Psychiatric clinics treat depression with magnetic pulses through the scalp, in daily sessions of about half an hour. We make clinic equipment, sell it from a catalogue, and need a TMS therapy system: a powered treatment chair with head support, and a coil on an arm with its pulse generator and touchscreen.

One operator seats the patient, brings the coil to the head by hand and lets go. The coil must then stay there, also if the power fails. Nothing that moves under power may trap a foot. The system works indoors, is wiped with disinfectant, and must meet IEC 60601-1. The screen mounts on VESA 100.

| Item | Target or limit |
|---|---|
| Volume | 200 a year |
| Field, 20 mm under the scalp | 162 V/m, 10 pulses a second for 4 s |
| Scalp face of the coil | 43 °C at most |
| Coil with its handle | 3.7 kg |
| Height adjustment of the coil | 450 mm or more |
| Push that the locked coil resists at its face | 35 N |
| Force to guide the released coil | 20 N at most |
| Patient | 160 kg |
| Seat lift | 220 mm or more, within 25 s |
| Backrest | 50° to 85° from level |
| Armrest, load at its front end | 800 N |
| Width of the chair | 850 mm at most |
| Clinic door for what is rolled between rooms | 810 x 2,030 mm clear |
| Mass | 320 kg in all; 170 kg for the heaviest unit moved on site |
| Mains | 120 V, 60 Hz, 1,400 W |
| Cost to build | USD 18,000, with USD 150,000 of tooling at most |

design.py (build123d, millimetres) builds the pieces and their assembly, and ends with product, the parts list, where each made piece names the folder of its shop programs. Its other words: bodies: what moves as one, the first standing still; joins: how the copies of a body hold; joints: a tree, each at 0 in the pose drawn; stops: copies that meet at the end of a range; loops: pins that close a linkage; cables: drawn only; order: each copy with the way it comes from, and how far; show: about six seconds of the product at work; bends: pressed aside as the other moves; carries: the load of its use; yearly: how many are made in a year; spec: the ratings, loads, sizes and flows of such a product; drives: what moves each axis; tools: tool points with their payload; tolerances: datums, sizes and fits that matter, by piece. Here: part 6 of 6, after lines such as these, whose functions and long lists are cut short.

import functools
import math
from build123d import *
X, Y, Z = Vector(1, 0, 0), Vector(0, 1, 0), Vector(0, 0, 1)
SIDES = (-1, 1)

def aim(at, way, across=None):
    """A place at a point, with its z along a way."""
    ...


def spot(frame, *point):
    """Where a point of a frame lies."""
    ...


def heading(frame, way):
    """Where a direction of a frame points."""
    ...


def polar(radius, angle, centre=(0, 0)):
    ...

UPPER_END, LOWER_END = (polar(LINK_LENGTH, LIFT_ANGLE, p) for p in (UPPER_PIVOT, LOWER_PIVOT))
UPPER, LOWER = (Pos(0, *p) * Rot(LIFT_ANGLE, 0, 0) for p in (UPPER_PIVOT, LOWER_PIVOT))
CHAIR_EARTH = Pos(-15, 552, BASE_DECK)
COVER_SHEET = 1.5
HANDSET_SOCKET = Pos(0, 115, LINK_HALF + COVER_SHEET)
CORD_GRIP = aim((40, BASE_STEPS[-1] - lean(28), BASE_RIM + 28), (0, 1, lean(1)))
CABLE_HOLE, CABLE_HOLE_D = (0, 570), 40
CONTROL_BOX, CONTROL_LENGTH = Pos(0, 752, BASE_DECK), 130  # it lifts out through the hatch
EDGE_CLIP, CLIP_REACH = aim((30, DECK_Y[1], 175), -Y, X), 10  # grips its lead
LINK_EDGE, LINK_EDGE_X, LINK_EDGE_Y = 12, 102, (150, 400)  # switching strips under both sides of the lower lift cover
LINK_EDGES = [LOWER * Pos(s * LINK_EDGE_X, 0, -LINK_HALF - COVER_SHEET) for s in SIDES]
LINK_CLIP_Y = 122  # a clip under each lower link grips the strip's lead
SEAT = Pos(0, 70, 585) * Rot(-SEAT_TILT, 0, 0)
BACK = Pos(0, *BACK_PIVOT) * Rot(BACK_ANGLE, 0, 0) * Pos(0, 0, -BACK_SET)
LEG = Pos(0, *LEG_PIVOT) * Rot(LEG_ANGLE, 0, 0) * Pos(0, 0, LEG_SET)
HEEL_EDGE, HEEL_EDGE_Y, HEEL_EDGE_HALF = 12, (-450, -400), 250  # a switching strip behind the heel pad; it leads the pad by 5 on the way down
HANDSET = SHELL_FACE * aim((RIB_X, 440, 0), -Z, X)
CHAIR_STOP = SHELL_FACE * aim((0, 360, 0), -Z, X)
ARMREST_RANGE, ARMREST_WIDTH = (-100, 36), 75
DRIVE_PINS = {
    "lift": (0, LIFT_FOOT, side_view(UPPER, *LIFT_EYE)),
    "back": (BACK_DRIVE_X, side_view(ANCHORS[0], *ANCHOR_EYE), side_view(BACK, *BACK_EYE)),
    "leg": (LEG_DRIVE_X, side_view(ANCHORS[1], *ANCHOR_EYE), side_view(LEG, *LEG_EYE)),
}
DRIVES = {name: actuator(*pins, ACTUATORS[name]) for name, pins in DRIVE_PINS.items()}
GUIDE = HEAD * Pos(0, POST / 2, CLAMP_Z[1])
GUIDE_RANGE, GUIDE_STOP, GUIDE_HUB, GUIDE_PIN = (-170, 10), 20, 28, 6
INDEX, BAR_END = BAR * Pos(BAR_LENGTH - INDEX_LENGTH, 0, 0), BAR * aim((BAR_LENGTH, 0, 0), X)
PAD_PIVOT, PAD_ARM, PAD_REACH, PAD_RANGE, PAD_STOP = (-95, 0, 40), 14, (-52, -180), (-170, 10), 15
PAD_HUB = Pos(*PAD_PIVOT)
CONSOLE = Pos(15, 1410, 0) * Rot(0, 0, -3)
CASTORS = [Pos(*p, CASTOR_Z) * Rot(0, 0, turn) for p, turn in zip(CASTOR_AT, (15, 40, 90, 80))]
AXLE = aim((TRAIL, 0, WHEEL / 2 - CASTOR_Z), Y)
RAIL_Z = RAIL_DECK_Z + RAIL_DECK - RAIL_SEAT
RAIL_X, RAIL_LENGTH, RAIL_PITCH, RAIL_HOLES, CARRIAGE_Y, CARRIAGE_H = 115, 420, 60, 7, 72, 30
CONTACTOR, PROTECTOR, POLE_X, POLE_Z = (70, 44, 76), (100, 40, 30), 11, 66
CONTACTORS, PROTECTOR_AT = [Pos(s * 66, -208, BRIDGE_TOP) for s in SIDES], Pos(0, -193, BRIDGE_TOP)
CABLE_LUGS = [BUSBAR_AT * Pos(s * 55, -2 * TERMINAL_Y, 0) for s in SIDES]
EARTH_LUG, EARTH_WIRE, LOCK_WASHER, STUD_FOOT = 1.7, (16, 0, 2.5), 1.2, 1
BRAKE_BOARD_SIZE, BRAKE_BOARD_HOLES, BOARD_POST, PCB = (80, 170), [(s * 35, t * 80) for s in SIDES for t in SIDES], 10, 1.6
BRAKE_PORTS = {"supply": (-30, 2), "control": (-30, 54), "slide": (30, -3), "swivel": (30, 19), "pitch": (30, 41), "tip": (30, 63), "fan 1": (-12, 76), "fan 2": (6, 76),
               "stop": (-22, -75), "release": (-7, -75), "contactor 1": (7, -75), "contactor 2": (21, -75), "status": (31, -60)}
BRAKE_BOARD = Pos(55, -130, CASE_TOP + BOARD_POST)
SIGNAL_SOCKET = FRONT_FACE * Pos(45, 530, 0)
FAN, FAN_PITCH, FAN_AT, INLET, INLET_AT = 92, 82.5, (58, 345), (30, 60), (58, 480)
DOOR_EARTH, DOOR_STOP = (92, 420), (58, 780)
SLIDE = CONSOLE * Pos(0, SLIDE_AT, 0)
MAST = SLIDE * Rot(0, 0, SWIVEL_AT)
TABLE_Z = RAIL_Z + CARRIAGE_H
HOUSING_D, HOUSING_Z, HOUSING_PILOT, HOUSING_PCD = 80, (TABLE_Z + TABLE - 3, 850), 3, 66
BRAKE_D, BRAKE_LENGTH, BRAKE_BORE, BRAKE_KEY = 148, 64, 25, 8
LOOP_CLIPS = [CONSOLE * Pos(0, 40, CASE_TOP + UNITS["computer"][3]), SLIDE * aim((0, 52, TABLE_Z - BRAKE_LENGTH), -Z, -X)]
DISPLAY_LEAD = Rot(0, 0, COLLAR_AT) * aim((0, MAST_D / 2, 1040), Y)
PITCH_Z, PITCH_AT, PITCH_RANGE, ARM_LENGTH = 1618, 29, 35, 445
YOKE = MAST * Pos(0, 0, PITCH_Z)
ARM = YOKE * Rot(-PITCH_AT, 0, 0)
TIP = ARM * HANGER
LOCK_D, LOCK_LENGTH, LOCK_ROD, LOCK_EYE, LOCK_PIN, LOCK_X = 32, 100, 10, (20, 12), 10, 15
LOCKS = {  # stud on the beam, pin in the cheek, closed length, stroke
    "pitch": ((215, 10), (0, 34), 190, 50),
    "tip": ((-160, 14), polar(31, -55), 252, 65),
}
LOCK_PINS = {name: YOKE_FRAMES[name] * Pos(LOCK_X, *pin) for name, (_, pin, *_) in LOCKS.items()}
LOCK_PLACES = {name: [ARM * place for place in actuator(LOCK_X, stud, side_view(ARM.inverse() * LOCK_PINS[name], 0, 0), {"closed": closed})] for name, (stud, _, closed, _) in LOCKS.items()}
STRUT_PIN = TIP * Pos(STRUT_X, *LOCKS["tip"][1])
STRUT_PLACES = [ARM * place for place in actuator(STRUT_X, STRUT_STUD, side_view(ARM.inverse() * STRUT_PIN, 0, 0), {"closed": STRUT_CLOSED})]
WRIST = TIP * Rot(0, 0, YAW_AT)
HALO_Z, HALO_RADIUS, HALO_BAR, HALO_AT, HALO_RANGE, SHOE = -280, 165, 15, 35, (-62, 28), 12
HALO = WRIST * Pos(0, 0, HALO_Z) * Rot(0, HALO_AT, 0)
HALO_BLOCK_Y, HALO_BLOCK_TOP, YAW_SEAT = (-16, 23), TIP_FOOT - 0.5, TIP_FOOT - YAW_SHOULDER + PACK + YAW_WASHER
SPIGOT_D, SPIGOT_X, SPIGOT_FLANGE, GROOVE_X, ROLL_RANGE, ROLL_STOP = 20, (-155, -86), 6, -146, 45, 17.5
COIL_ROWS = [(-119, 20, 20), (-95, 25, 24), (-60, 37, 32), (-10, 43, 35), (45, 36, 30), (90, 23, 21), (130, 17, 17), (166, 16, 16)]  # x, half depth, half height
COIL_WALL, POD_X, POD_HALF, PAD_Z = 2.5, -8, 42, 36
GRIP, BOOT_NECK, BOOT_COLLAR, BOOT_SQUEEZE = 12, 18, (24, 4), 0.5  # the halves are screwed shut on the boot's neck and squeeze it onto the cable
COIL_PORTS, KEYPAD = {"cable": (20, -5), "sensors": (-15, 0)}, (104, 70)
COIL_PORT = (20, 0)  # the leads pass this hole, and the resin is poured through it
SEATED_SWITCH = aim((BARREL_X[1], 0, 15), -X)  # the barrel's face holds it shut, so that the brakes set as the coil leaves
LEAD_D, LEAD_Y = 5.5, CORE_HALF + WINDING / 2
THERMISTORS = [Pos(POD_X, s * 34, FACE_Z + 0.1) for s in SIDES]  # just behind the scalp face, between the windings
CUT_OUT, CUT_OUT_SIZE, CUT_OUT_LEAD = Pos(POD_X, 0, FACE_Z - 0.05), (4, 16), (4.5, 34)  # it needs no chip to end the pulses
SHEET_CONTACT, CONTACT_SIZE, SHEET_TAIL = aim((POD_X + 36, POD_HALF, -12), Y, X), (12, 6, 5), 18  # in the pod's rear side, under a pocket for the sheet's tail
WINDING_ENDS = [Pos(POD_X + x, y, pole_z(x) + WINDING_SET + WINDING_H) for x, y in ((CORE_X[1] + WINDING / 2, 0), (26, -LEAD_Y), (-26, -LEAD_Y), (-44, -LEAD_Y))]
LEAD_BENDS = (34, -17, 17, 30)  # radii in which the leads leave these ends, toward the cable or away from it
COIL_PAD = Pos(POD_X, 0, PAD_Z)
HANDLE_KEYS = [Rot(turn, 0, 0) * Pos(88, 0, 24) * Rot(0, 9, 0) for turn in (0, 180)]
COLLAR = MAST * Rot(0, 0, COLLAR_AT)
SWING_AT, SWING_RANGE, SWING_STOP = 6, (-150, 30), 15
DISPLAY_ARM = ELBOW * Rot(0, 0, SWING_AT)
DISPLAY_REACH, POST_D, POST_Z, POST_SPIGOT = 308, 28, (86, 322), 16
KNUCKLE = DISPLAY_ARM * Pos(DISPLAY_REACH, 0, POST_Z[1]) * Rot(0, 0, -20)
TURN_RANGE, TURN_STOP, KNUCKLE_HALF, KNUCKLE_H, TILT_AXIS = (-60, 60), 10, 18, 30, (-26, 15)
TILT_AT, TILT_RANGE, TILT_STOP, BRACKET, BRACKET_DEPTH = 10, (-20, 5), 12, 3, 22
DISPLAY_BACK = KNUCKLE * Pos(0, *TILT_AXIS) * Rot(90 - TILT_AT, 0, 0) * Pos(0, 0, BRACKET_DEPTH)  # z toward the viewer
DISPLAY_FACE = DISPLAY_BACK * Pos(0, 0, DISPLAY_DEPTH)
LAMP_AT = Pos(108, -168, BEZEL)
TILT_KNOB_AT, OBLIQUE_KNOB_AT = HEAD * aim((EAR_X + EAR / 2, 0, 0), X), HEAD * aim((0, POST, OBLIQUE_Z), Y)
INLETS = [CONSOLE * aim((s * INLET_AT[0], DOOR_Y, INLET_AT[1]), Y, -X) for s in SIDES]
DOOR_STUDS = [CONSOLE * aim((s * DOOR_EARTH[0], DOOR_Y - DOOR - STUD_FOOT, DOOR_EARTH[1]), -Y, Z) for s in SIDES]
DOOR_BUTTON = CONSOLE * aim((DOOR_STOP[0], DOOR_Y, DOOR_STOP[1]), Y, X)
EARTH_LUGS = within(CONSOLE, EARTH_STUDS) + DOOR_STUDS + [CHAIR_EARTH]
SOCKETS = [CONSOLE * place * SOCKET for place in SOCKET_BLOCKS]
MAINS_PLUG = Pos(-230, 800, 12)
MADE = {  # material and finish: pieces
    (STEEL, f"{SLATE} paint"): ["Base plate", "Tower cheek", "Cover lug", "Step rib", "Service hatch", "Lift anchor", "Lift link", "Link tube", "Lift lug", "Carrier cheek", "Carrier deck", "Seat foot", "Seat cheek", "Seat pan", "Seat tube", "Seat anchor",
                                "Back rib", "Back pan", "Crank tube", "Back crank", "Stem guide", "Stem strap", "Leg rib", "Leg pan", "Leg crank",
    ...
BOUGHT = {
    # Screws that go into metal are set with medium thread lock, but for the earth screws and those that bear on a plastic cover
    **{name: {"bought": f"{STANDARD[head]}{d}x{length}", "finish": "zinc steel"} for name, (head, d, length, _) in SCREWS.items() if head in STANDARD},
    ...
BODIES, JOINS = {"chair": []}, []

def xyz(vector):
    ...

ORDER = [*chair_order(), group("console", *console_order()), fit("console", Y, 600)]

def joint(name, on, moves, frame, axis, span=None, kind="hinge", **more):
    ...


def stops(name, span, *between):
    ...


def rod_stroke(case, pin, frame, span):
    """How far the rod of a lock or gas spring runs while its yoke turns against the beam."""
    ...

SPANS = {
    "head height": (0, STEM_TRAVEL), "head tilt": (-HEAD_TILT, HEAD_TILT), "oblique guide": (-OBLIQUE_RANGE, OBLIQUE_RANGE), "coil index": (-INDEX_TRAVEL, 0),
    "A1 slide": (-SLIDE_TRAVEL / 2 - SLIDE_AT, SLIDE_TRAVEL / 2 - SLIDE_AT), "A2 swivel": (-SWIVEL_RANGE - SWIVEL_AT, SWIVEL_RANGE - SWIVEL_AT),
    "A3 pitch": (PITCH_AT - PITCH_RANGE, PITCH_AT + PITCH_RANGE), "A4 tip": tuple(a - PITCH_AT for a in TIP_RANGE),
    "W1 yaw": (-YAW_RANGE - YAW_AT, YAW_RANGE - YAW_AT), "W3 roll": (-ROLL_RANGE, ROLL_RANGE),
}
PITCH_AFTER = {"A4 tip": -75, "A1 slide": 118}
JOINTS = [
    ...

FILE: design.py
    joint("oblique guide", "head", "oblique", OBLIQUE_KNOB_AT, Z, SPANS["oblique guide"], holds_by=["Oblique knob-1", "Oblique post-1"], after={"head height": 100, "guide swivel": -90, "side pad": -120}),
    joint("guide swivel", "oblique", "guide", GUIDE, Z, GUIDE_RANGE, holds_by=["Guide knob-1", "Guide bar-1"], after={"side pad": -120}),
    joint("coil index", "guide", "index", GUIDE * INDEX, X, SPANS["coil index"], "slide", holds_by=["Index screw-1", "Guide bar-1"]),
    joint("side pad", "guide", "side pad", GUIDE * PAD_HUB, X, PAD_RANGE, holds_by=["Side pad knob-1", "Side pad arm-1"]),
    joint("console rolled away", "chair", "console", CONSOLE, Y, (0, 300), "slide", loose=True),  # it rolls anywhere on its castors, and their pedals lock it
    *[joint(f"castor {k}", "console", f"castor {k}", CONSOLE * place, Z) for k, place in enumerate(CASTORS, 1)],
    *[joint(f"wheel {k}", f"castor {k}", f"wheel {k}", CONSOLE * place * AXLE, Z) for k, place in enumerate(CASTORS, 1)],
    joint("A1 slide", "console", "slide", SLIDE * Pos(0, 0, TABLE_Z), Y, SPANS["A1 slide"], "slide", holds_by=["Rail brake-1", "Rail-2"]),
    joint("A2 swivel", "slide", "mast", MAST * Pos(0, 0, HOUSING_Z[1]), Z, SPANS["A2 swivel"], holds_by=["Swivel brake-1", "Swivel brake rotor-1"]),
    joint("A3 pitch", "mast", "arm", YOKE, X, SPANS["A3 pitch"], holds_by=["Pitch brake-1", "Pitch brake rod-1"], after=PITCH_AFTER),
    joint("A4 tip", "arm", "tip", TIP, X, SPANS["A4 tip"], holds_by=["Tip brake-1", "Tip brake rod-1"]),
    *[joint(f"{name} lock stud", "arm", f"{name} lock", LOCK_PLACES[name][0], X) for name in LOCKS],
    joint("pitch lock", "pitch lock", "pitch lock rod", LOCK_PLACES["pitch"][0], Z, rod_stroke(LOCK_PLACES["pitch"][0], LOCK_PINS["pitch"], YOKE, [-a for a in SPANS["A3 pitch"]]), "slide", holds_by=["Pitch brake-1", "Pitch brake rod-1"], after=PITCH_AFTER),
    joint("tip lock", "tip lock", "tip lock rod", LOCK_PLACES["tip"][0], Z, rod_stroke(LOCK_PLACES["tip"][0], LOCK_PINS["tip"], TIP, SPANS["A4 tip"]), "slide", holds_by=["Tip brake-1", "Tip brake rod-1"]),
    joint("gas spring stud", "arm", "gas spring", STRUT_PLACES[0], X),
    joint("gas spring", "gas spring", "gas spring rod", STRUT_PLACES[0], Z, rod_stroke(STRUT_PLACES[0], STRUT_PIN, TIP, SPANS["A4 tip"]), "slide", holds_by=["Tip gas spring-1", "Tip gas spring rod-1"]),
    joint("W1 yaw", "tip", "wrist", WRIST * Pos(0, 0, HALO_BLOCK_TOP), Z, SPANS["W1 yaw"], holds_by=["Yaw knob-1", "Yaw hub-1"]),

    joint("W2 halo", "wrist", "halo", HALO, Y, HALO_RANGE, holds_by=["Halo knob-1", "Halo ring-1"]),
    joint("W3 roll", "halo", "coil", HALO * Pos(GROOVE_X, 0, 0), X, SPANS["W3 roll"], holds_by=["Drag screw-1", "Coil spigot-1"]),
    joint("display swing", "mast", "swing", DISPLAY_ARM, Z, SWING_RANGE, holds_by=["Elbow washer-1", "Elbow bush-2"], after={"A4 tip": -90}),
    joint("display turn", "swing", "knuckle", KNUCKLE, Z, TURN_RANGE, holds_by=["Pivot spring-3", "Display knuckle-1"]),
    joint("display tilt", "knuckle", "display", KNUCKLE * Pos(0, *TILT_AXIS), X, TILT_RANGE, holds_by=["Tilt spring-1", "Display bracket-1"]),
]
STOPS = [
    *[stop for k, hand in enumerate(("right", "left"), 1) for stop in stops(f"{hand} armrest", ARMREST_RANGE, (f"{hand.title()} hinge hub-1", f"Armrest hinge-{k}"))],
    *[stop for name, *between in (
        ("head height", ("Head stem-1", "Height knob-1")), ("head tilt", ("Head ear-1", "Head stop pin-1")), ("oblique guide", ("Oblique post-1", "Head housing-1")),
        ("guide swivel", ("Guide bar-1", "Guide stop pin-1")), ("coil index", ("Coil index-1", "Guide bar-1"), ("Coil index-1", "Bar end washer-1")), ("side pad", ("Side pad arm-1", "Guide stop pin-2")),
        ("A1 slide", ("Slide table-1", "Slide buffer-1"), ("Slide table-1", "Slide buffer-2")), ("A2 swivel", ("Swivel finger-1", "Swivel stop pin-1"), ("Swivel finger-1", "Swivel stop pin-2")),
        ("A3 pitch", ("Pitch stop pin-1", "Mast cheek-1")), ("A4 tip", ("Tip cheek-1", "Tip stop pin-1")), ("W1 yaw", ("Halo block-1", "Yaw stop pin-1")), ("W2 halo", ("Halo ring-1", "Halo block-1")),
        ("W3 roll", ("Coil spigot-1", "Roll stop pin-1")), ("display swing", ("Display arm-1", "Swing stop pin-1")), ("display turn", ("Display knuckle-1", "Turn stop pin-1")),
        ("display tilt", ("Display bracket-1", "Tilt stop pin-1")),
    ) for stop in stops(name, next(j["range"] for j in JOINTS if j["name"] == name), *between)],
]
LOOPS = [{"between": ["lower link", "seat"], "at": [0, *LOWER_END], "axis": [1, 0, 0]},
         *[{"between": [f"{name} rod", link], "at": [DRIVE_PINS[name][0], *DRIVE_PINS[name][2]], "axis": [1, 0, 0]} for name, link in (("lift", "upper link"), ("back", "back"), ("leg", "leg"))],
         *[{"between": [f"{name} lock rod", body], "at": xyz(LOCK_PINS[name].position), "axis": xyz(heading(ARM, X))} for name, body in (("pitch", "mast"), ("tip", "tip"))],
         {"between": ["gas spring rod", "tip"], "at": xyz(STRUT_PIN.position), "axis": xyz(heading(ARM, X))}]


# ---------------------------------------------------------------- cables
def cable(d, finish, *stretches):
    """A cable laid round corners; each stretch is a body, a frame and corners in that frame."""
    bodies, corners = zip(*[(body, spot(frame, *point)) for body, frame, *points in stretches for point in points])
    ways, last = [b - a for a, b in zip(corners, corners[1:])], len(corners) - 2
    room = [way.length if k in (0, last) else way.length / 2 for k, way in enumerate(ways)]
    through = [(bodies[0], corners[0], ways[0])]
    for k in range(last):
        reach = min(room[k], room[k + 1])
        through += [(bodies[k + 1], corners[k + 1] + way.normalized() * s * reach, way) for s, way in zip(SIDES, ways[k:k + 2])]
    through.append((bodies[-1], corners[-1], ways[-1]))
    through = [b for a, b in zip([None, *through], through) if not a or (b[1] - a[1]).length > 0.5]
    return {"d": d, "finish": f"{finish} rubber", "through": [[body, xyz(point), xyz(way.normalized())] for body, point, way in through]}


def coiled(points, radius, pitch):
    """Four corners to each turn of a coil along a curve."""
    curve = Edge.make_spline([Vector(p) for p in points])
    count = 4 * round(curve.length / pitch)
    return [tuple(spot(aim(curve @ (k / count), curve % (k / count), X.cross(curve % (k / count))), *polar(math.sqrt(2) * radius, 90 * k), 0)) for k in range(count + 1)]


def inside(*points):
    return ("console", CONSOLE, *points)


def port(name, rise):
    return ("console", CONSOLE * BRAKE_BOARD, (*BRAKE_PORTS[name], PCB), (*BRAKE_PORTS[name], rise))


def earthed(lug, sense=1, body="console"):
    return [(body, lug, point) for point in (Vector(EARTH_WIRE) + X * 22, EARTH_WIRE)[::sense]]


def lift_harness(x, lane):
    """From the control box along the lower links and up through the carrier."""
    return [("chair", Pos(), (x, BOX_FACE, 60), (x, 215, 60), (x, 215, 150)), ("lower link", LOWER, (x, 150, 20), (x, 355, 42)),
            ("seat", Pos(), (lane, CABLE_HOLE[1], 225), (lane, CABLE_HOLE[1], 385))]


def slide_loop(lane):
    """Through the clip on the processor, round the rolling loop, and back through the clip on the slide."""
    return [("console", LOOP_CLIPS[0], (lane, -42, CLIP_REACH), (lane, 0, CLIP_REACH), (lane, 135, CLIP_REACH)), ("slide", LOOP_CLIPS[1], (-lane, 141, CLIP_REACH), (-lane, 0, CLIP_REACH))]


def up_the_mast(x, y, top):
    return ("mast", MAST, (x, y, TABLE_Z - BRAKE_LENGTH - CLIP_REACH), (x, y, 900), (x, y, top))


def winding_lead(k):
    return ("coil", HALO * WINDING_ENDS[k], (0, 0, 0), (0, 0, abs(LEAD_BENDS[k])))


# Chair. 120 V 3 A mains: plug, cord grip, fused control box, which earths the base. 24 V 10 A from the box: lift actuator 7.5 A, back and leg
# actuators 4 A, one at a time; each one's own end switches break its current at the ends of its range. The stop button on the backrest lies in
# the common 24 V feed of the three channels and cuts them all. The four safety edges (shroud, both sides of the lower lift cover, heel) lie in one
# closed loop, which carries the down relays of the lift and the leg rest; both still run up.
# 5 V 50 mA: the handset, whose keys run a drive only while they are held.
# Console. 120 V 15 A mains: fused inlet, master breaker, isolating transformer; frame and doors are earthed, each wire at a screw or stud of its own.
# The transformer feeds the charger (1000 W) and the 24 V 10 A supply. 1700 V: charger, protector (it keeps the capacitor's reversal to -1620 V down to
# 4.9 A in its own diode), capacitor of 50 uF, busbar, thyristor, one two-pole contactor for each pulse socket, and through the coil cable the two windings
# in series (17.5 uH; 2.9 kA peak for 186 us, 72 J). The processor sets the charger and fires the thyristor.
# 24 V: processor 1.7 A, touchscreen 0.8 A through the mast (it feeds the power lamp), and the brake board with two fans 0.25 A.
# 24 V behind the stop button on the rear door, all in copper and contacts:
# - each contactor's coil 0.17 A, through the interlock contact of its own socket and the thermal cut-out in the coil, so that both poles of an empty socket
#   or a hot coil are dead. The contactors' auxiliary contacts enable the charger, which dumps the capacitor when both are open.
# - the brake board's two relays 35 mA, through the signal socket, the seated switch and either brake button. Their contacts, in series and fed from behind the
#   stop button too, carry the rail brake 0.5 A, swivel brake 1.3 A, pitch brake 0.8 A and tip brake 0.8 A. The status lead tells the processor of the stop button,
#   the brake buttons and a relay that has not dropped; it can set a brake, but cannot release one. Without power all four are set.
# 5 V 20 mA, floating, from the signal isolator: the coil board with its keys, the two thermistors (pulses stop at 36 C) and the sensing sheet on its spring pins.
# A cable with several cores is drawn as one, and without the plugs at the units
BOX_FACE, CABLE_END = CONTROL_BOX.position.Y - CONTROL_LENGTH / 2, COIL_ROWS[-1][0] - GRIP - BOOT_COLLAR[1]
BOARD_LEADS = [(POD_X + COIL_PORT[0], 0, 29), (POD_X + COIL_PORT[0], 0, PAD_Z + 5)]
SENSOR_LEADS = ("coil", HALO * COIL_PAD, (*COIL_PORT, -7), (*COIL_PORT, 2.5), (8, -26, 2.5), (8, -26, 12), (2, 0, 12), (*COIL_PORTS["sensors"], 12), (*COIL_PORTS["sensors"], 5 + PCB))
SENSOR_RISER = ("coil", HALO, (POD_X, 33.5, -6), (POD_X + 20, 33.5, 0), (POD_X + 24, 33, 26), (POD_X + 22, 12, 29))
POLES = {(s, t): CONSOLE * place * Pos(t * POLE_X, 0, POLE_Z) for s, place in zip(SIDES, CONTACTORS) for t in SIDES}
POLE_Y = CONTACTOR[0] / 2
CABLES = [
    cable(8, "grey", ("chair", MAINS_PLUG, (0, 0, 0), (0, 125, -7)), ("chair", CORD_GRIP, (0, 0, 75), (0, 0, 20), (0, 0, -20), (0, 0, -31.6))),
    cable(5, "black", ("chair", Pos(), (55, BOX_FACE, 60), (55, 250, 60), (55, 235, 110)), ("lift case", DRIVES["lift"][0], (-55, 30, 48), (-33, 30, 48))),
    cable(3, "green", ("chair", Pos(), (23, BOX_FACE, 62), (23, 565, 62)), *earthed(CHAIR_EARTH, body="chair")),
    cable(5, "black", *lift_harness(-48, -8), ("seat", Pos(), (-80, 480, 400)), ("back case", DRIVES["back"][0], (46, 20, 160), (46, 20, 40), (26, 20, 40))),
    cable(5, "black", *lift_harness(46, 8), ("seat", Pos(), (80, 480, 400)), ("leg case", DRIVES["leg"][0], (46, -10, 0), (46, 20, 40), (26, 20, 40))),
    cable(5, "black", *lift_harness(-38, 0), ("seat", Pos(), (0, 520, 440)), ("back", BACK, (0, 40, 20), (0, 70, -40), (0, 290, -50), (0, 330, -46)), ("back", BACK * CHAIR_STOP, (0, 0, -30))),
    cable(3, "black", *lift_harness(36, 0)[:2],
          ("seat", EDGE_CLIP, (0, 50, CLIP_REACH), (0, 0, CLIP_REACH), (0, -55, CLIP_REACH), (0, -55, 3))),
    *[cable(3, "black", ("chair", Pos(), (s * 52, BOX_FACE, 72), (s * 63, 630, 72), (s * 63, 245, 72), (s * 63, 245, 104)),
            ("lower link", edge * Pos(0, 0, COVER_SHEET - CLIP_REACH), (-s * 39, LINK_CLIP_Y, 0), (-s * 19, LINK_CLIP_Y, 0), (0, LINK_CLIP_Y, 0), (0, LINK_EDGE_Y[0], 0)))
      for s, edge in zip(SIDES, LINK_EDGES)],
    cable(3, "black", *lift_harness(41, 13.5), ("seat", Pos(), (0, 480, 400), (0, 300, 450), (0, 150, 480)), ("leg", LEG, (0, -5, -45), (0, -5, -10), (0, -120, -10), (0, -220, -13), (0, -350, -13), (0, -375, -8.5), (0, HEEL_EDGE_Y[1], -8.5))),
    cable(4, "black", ("chair", Pos(), (-57, BOX_FACE, 60), (-57, 200, 60), (-57, 200, 200)), ("upper link", UPPER * HANDSET_SOCKET, (-40, 0, -28), (0, 0, -28), (0, 0, -14))),
    cable(3, "dark grey", ("back", BACK * HANDSET, (46, 5, 13), (46, 300, 40)), ("seat", Pos(), (180, 800, 470), *coiled([(195, 760, 408), (205, 590, 346), (190, 380, 338), (110, 280, 332)], 9, 15)),
          ("upper link", UPPER * HANDSET_SOCKET, (45, 10, 58), (0, 0, 58), (0, 0, 22))),
    cable(14, "light grey", ("coil", HALO, (CABLE_END, 0, 0), (COIL_ROWS[-1][0] + 105, 0, 0)), ("halo", Pos(), (262, 1010, 1322)), ("mast", Pos(), (100, 1010, 1256), (-65, 1010, 1191)),
          ("console", Pos(), (-130, 1005, 1060), (-120, 1000, 700), (-80, 990, 340), (20, 960, 290)), ("console", SOCKETS[1], (0, -190, 140), (0, 0, 200), (0, 0, 46))),
    cable(6, "light grey", ("console", CONSOLE * SIGNAL_SOCKET, (0, 0, 22), (0, 0, 62), (0, -190, 75), (0, -190, 150)), ("console", SOCKETS[1], (-26, -20, 140), (-26, -20, 60), (-14, -8, 38))),
    cable(LEAD_D, "orange", winding_lead(0), ("coil", HALO, (120, 3.2, 0), (CABLE_END, 3.2, 0))),
    cable(LEAD_D, "orange", winding_lead(1), ("coil", HALO * WINDING_ENDS[2], (0, 0, LEAD_BENDS[2]), (0, 0, 0))),
    cable(LEAD_D, "orange", winding_lead(3), ("coil", HALO, (29, -LEAD_Y, -2), (45, -LEAD_Y, -2), (66, -12, -2), (110, -3.2, 0), (CABLE_END, -3.2, 0))),
    cable(3, "black", ("coil", HALO, (CABLE_END, 0, 4.4), (120, 0, 4.4), (60, 0, 12), (36, 0, 26), *BOARD_LEADS)),
    cable(1.5, "black", ("coil", HALO * THERMISTORS[0], (0, 0, 6), (0, 0, 13), (0, 67.5, 13)), SENSOR_RISER, SENSOR_LEADS),
    cable(1.5, "black", ("coil", HALO * THERMISTORS[1], (0, 0, 6)), SENSOR_RISER, SENSOR_LEADS),
    cable(1.5, "black", ("coil", HALO * SHEET_CONTACT, (0, 0, -CONTACT_SIZE[2]), (0, 0, -10)), ("coil", HALO, (POD_X + 32, 32, 24), (POD_X + 26, 12, 28)), SENSOR_LEADS),
    cable(1.5, "black", ("coil", HALO * CUT_OUT, (0, CUT_OUT_SIZE[1] / 2, 2), (0, 14, 2), (CUT_OUT_LEAD[0], 22, 3), (CUT_OUT_LEAD[0], 32.5, 3), (CUT_OUT_LEAD[0], 32.5, 30)),
          ("coil", HALO, (12, 36, -6), (44, 35, -2), (64, 12, 3), (120, 3, 4.2), (CABLE_END, 3, 4.2))),
    cable(2, "black", ("coil", HALO * SEATED_SWITCH, (0, 0, -18), (0, 0, -50)), ("coil", HALO, (-45, 8, 24), (POD_X, 8, 32), (30, 8, 22), (60, 10, 8), (110, 0, -4.5), (CABLE_END, 0, -4.5))),
    *[cable(1.2, "black", ("coil", HALO * key, (t - 18, 0, 0), (t - 18, 0, -14)), ("coil", HALO, (110, t, -s * 7), (130, t, -s * 5), (CABLE_END, t, -s * 5))) for s, key in zip(SIDES, HANDLE_KEYS) for t in (-0.7, 0.7)],
    cable(8, "black", ("console", INLETS[0], (0, 12, -30), (0, 12, -65)), ("console", INLETS[1], (0, 12, -65), (0, 12, -30))),
    cable(8, "black", ("console", INLETS[1], (0, -12, -30), (0, -12, -60)), inside((0, 245, 460), (0, 272, 410), (0, 272, 300), (0, 230, 300))),
    cable(3, "green", ("console", INLETS[0], (0, -12, -30), (0, -12, -42)), inside((-58, 268, 440), (-58, 268, 260), (-38, 290, 235)), *earthed(EARTH_LUGS[0])),
    *[cable(3, "green", *earthed(door, -1), inside((s * DOOR_EARTH[0], 270, 458), (s * DOOR_EARTH[0], 270, 260), (s * 98, 290, 235)), *earthed(frame)) for s, door, frame in zip(SIDES, DOOR_STUDS, EARTH_LUGS[1:])],
    cable(8, "black", inside((-60, 100, 325), (-60, 70, 325), (0, 70, 280), (0, -130, 240), (0, -155, 240))),
    cable(6, "black", inside((-25, 230, 330), (-25, 270, 330), (-25, 270, 425), (-110, 245, 425), (-110, -10, 425), (-70, -10, 425), (-70, -40, 425))),
    *[cable(4, colour, inside((s * 12, -155, 245), (s * 12, -118, 245), (s * 12, -118, 292), (s * 12, -143, 292))) for s, colour in zip(SIDES, ("black", "red"))],
    cable(4, "black", inside((-5, -165, 305), (-5, -165, 320), (-5, -120, 320), (-5, -80, 338), (-43, -80, 338))),
    cable(4, "red", inside((5, -165, 305), (5, -165, 320), (5, -100, 320), (5, -40, 375), (20, 10, 375), (20, 10, 349))),
    *[cable(8, "orange", ("console", CONSOLE * lug, (0, -36, 7), (0, -62, 7), *([(-t * 55, -64, 1 + t * 12)] if s != t else [])), ("console", POLES[s, t], (0, POLE_Y + (26 if s != t else 8), 0), (0, POLE_Y - 6, 0)))
      for t, lug in zip(SIDES, CABLE_LUGS) for s in SIDES],
    # The leads to the sockets hang in loops, so that the front cover is held 100 away while they are made fast
    *[cable(8, "orange", ("console", POLES[s, t], (0, 6 - POLE_Y, 0), (0, -lane, 0), (0, -lane, -60), (-s * 50, -lane, -60), (-s * 50, -lane, 20)), ("console", socket, (t * 6, 0, -76), (t * 6, 0, -14)))
      for t in SIDES for s, socket in zip(SIDES, SOCKETS) for lane in [70 - 8 * s * t]],
    *[cable(3, "grey", ("console", socket, (0, 10, -14), (0, 10, -76)), inside((s * 100, -282, 400), (s * 100, -282, 320), (s * 100, -225, 320), (s * 88, -225, 320))) for s, socket in zip(SIDES, SOCKETS)],
    *[cable(3, "grey", port(f"contactor {k}", 50), inside((s * 15, -265, 462), (s * 15, -265, 320), (s * 15, -225, 320), (s * 44, -225, 320))) for k, s in enumerate(SIDES, 1)],
    *[cable(3, "grey", inside((s * 66, -173, 295), (s * 66, -118, 295), (s * 66, -118, 240), (s * 66, -155, 240))) for s in SIDES],
    cable(4, "black", port("stop", 110), inside((40, 200, 540), (165, 222, 570), (165, 222, 740), (58, 235, DOOR_STOP[1])), ("console", DOOR_BUTTON, (0, 0, -34))),
    cable(3, "grey", ("console", CONSOLE * SIGNAL_SOCKET, (4, 0, -14), (4, 0, -70)), ("console", CONSOLE * BRAKE_BOARD, (*BRAKE_PORTS["release"], 110), (*BRAKE_PORTS["release"], PCB))),
    cable(4, "grey", inside((-95, 120, 430), (-108, 120, 430), (-108, -225, 430), (-108, -272, 430), (-108, -272, 235), (-60, -266, 235), (-60, -235, 235))),
    cable(5, "black", inside((-40, -40, 425), (-40, -15, 425), (-40, 20, 430))),
    cable(5, "black", port("supply", 25), ("console", CONSOLE * BRAKE_BOARD, (-59.5, BRAKE_PORTS["supply"][1], 25))),
    cable(5, "grey", port("control", 60), inside((25, -20, 470), (25, -20, 430), (25, 20, 430))),
    cable(3, "grey", port("status", 35), inside((106, -150, 445), (106, -15, 435), (70, -15, 430), (70, 20, 430))),
    cable(5, "grey", ("console", CONSOLE * SIGNAL_SOCKET, (0, 0, -14), (0, 0, -60)), inside((-40, -238, 500), (-40, -238, 422))),
    cable(5, "grey", inside((-70, -238, 422), (-70, -238, 475), (-22, -10, 475), (-22, -10, 435), (-22, 20, 435))),
    cable(4, "grey", inside((95, 120, 430), (120, 120, 430), (120, -225, 430), (116, -268, 430), (112, -268, 310), (112, -140, 310), (85, -136, 310), (85, -110, 310))),
    *[cable(3, "black", port(f"fan {k}", 85), inside((s * 36, -10, 495), (s * 36, 250, 480), (s * 36, 294, 430), (s * 36, 294, FAN_AT[1] + FAN / 2))) for k, s in enumerate(SIDES, 1)],
    cable(3, "black", port("slide", 76), *slide_loop(8.5), ("slide", SLIDE, (8.5, 25, 592), (90, 20, 575), (178, 0, 590), (178, 0, RAIL_Z + 16), (RAIL_X + 48, 0, RAIL_Z + 16))),
    cable(3, "black", port("swivel", 72), *slide_loop(5), ("slide", SLIDE, (5, 15, 592), (55, 0, 585), (55, 0, TABLE_Z - BRAKE_LENGTH))),
    # The pitch brake's lead lies in a loose half turn round the pitch shaft, so that the arm's swing hardly changes its length
    cable(3, "black", port("pitch", 68), *slide_loop(1.5), up_the_mast(2.6, 3.2, PITCH_Z - 110), ("mast", YOKE, (1, 2, -42), (1, -24, -22), (1, -24, 16)),
          ("arm", ARM, (1, 10, 28), (1, 60, -6), (6, 110, -16), (LOCK_X, 175, -24)), ("pitch lock", LOCK_PLACES["pitch"][0], (0, -LOCK_D / 2, 25))),
    cable(3, "black", port("tip", 64), *slide_loop(-2), up_the_mast(2.6, -3.2, PITCH_Z - 110), ("mast", YOKE, (0, -2, -62), (0, -34, -58), (4, -40, -14)),
          ("arm", ARM, (4, -50, 24), (4, -85, 20), (6, -115, -14), (LOCK_X, -185, -16)), ("tip lock", LOCK_PLACES["tip"][0], (0, -LOCK_D / 2, 35))),
    cable(6, "black", inside((-7, 20, 425), (-7, -2, 425)), *slide_loop(-7), up_the_mast(-2.8, 0, 1000), ("mast", MAST * DISPLAY_LEAD, (0, 0, -30), (0, 0, 95)), ("mast", COLLAR, (135, 125, 1045)),
          ("swing", DISPLAY_ARM, (70, 24, 16), (DISPLAY_REACH - 50, 26, 62), (DISPLAY_REACH - 20, 30, 100)), ("display", DISPLAY_BACK, (0, -215, -30), (0, -215, 21), (0, -156, 21))),
    cable(1.5, "black", ("display", DISPLAY_FACE * LAMP_AT, (0, 0, -14), (0, 0, -26), (0, 12, -26))),
]

product = {
    "name": "TMS therapy system with arm",
    "yearly": 200,
    "pieces": {**{name: {"folder": name.lower().replace(" ", "_").replace("-", "_"), "material": material, "finish": finish} for (material, finish), names in MADE.items() for name in names}, **BOUGHT},
    "bodies": BODIES,
    "joins": JOINS,
    "joints": JOINTS,
    "stops": STOPS,
    "loops": LOOPS,
    "bends": [["Slot seal-1", "Spindle-1"]],
    "drives": [
        {"joint": "lift", "by": ["Lift actuator-1", "Lift actuator rod-1"], "rated": 10000, "peak": 10000, "speed": 5, "brake": True},
        {"joint": "back", "by": ["Back actuator-1", "Back actuator rod-1"], "rated": 6000, "peak": 6000, "speed": 5, "brake": True},
        {"joint": "leg", "by": ["Leg actuator-1", "Leg actuator rod-1"], "rated": 6000, "peak": 6000, "speed": 5, "brake": True},
    ],
    "tools": [{"on": "Coil barrel-1", "at": xyz(spot(HALO, POD_X, 0, -50)), "payload_kg": 3.7}, {"on": "Seat pan-1", "at": xyz(spot(SEAT, 0, 330, 70)), "payload_kg": 160}],  # a coil, and a patient
    "tolerances": {"together": [["Mast head", "Mast cheek"]]},  # their dowel holes are reamed through as a set
    "cables": CABLES,
    "order": ORDER,
    "show": [
        {"move": {"A2 swivel": 25, "A1 slide": 60, "display swing": -25}, "seconds": 1},
        {"move": {"lift": 12, "back": -37, "leg": 30, "right armrest": 24, "left armrest": 24}, "seconds": 1.8},
        {"move": {"A1 slide": 20, "A2 swivel": -3, "A3 pitch": 30, "A4 tip": -54, "W1 yaw": 15, "W2 halo": -8, "W3 roll": 10}, "seconds": 2},
        {"move": {"A1 slide": -30}, "seconds": 0.8},
        {"move": {"A3 pitch": 0, "A4 tip": -20}, "seconds": 1},
    ],
    "carries": [{"on": ["Seat board-1"], "newtons": 1600}],
    # The mass is an estimate, about 150 kg of console and 115 kg of chair
    "spec": {"grams": 265000, "volts": 120, "watts": 1400, "mates": [["Display bracket-1", "VESA 100"]]},
}
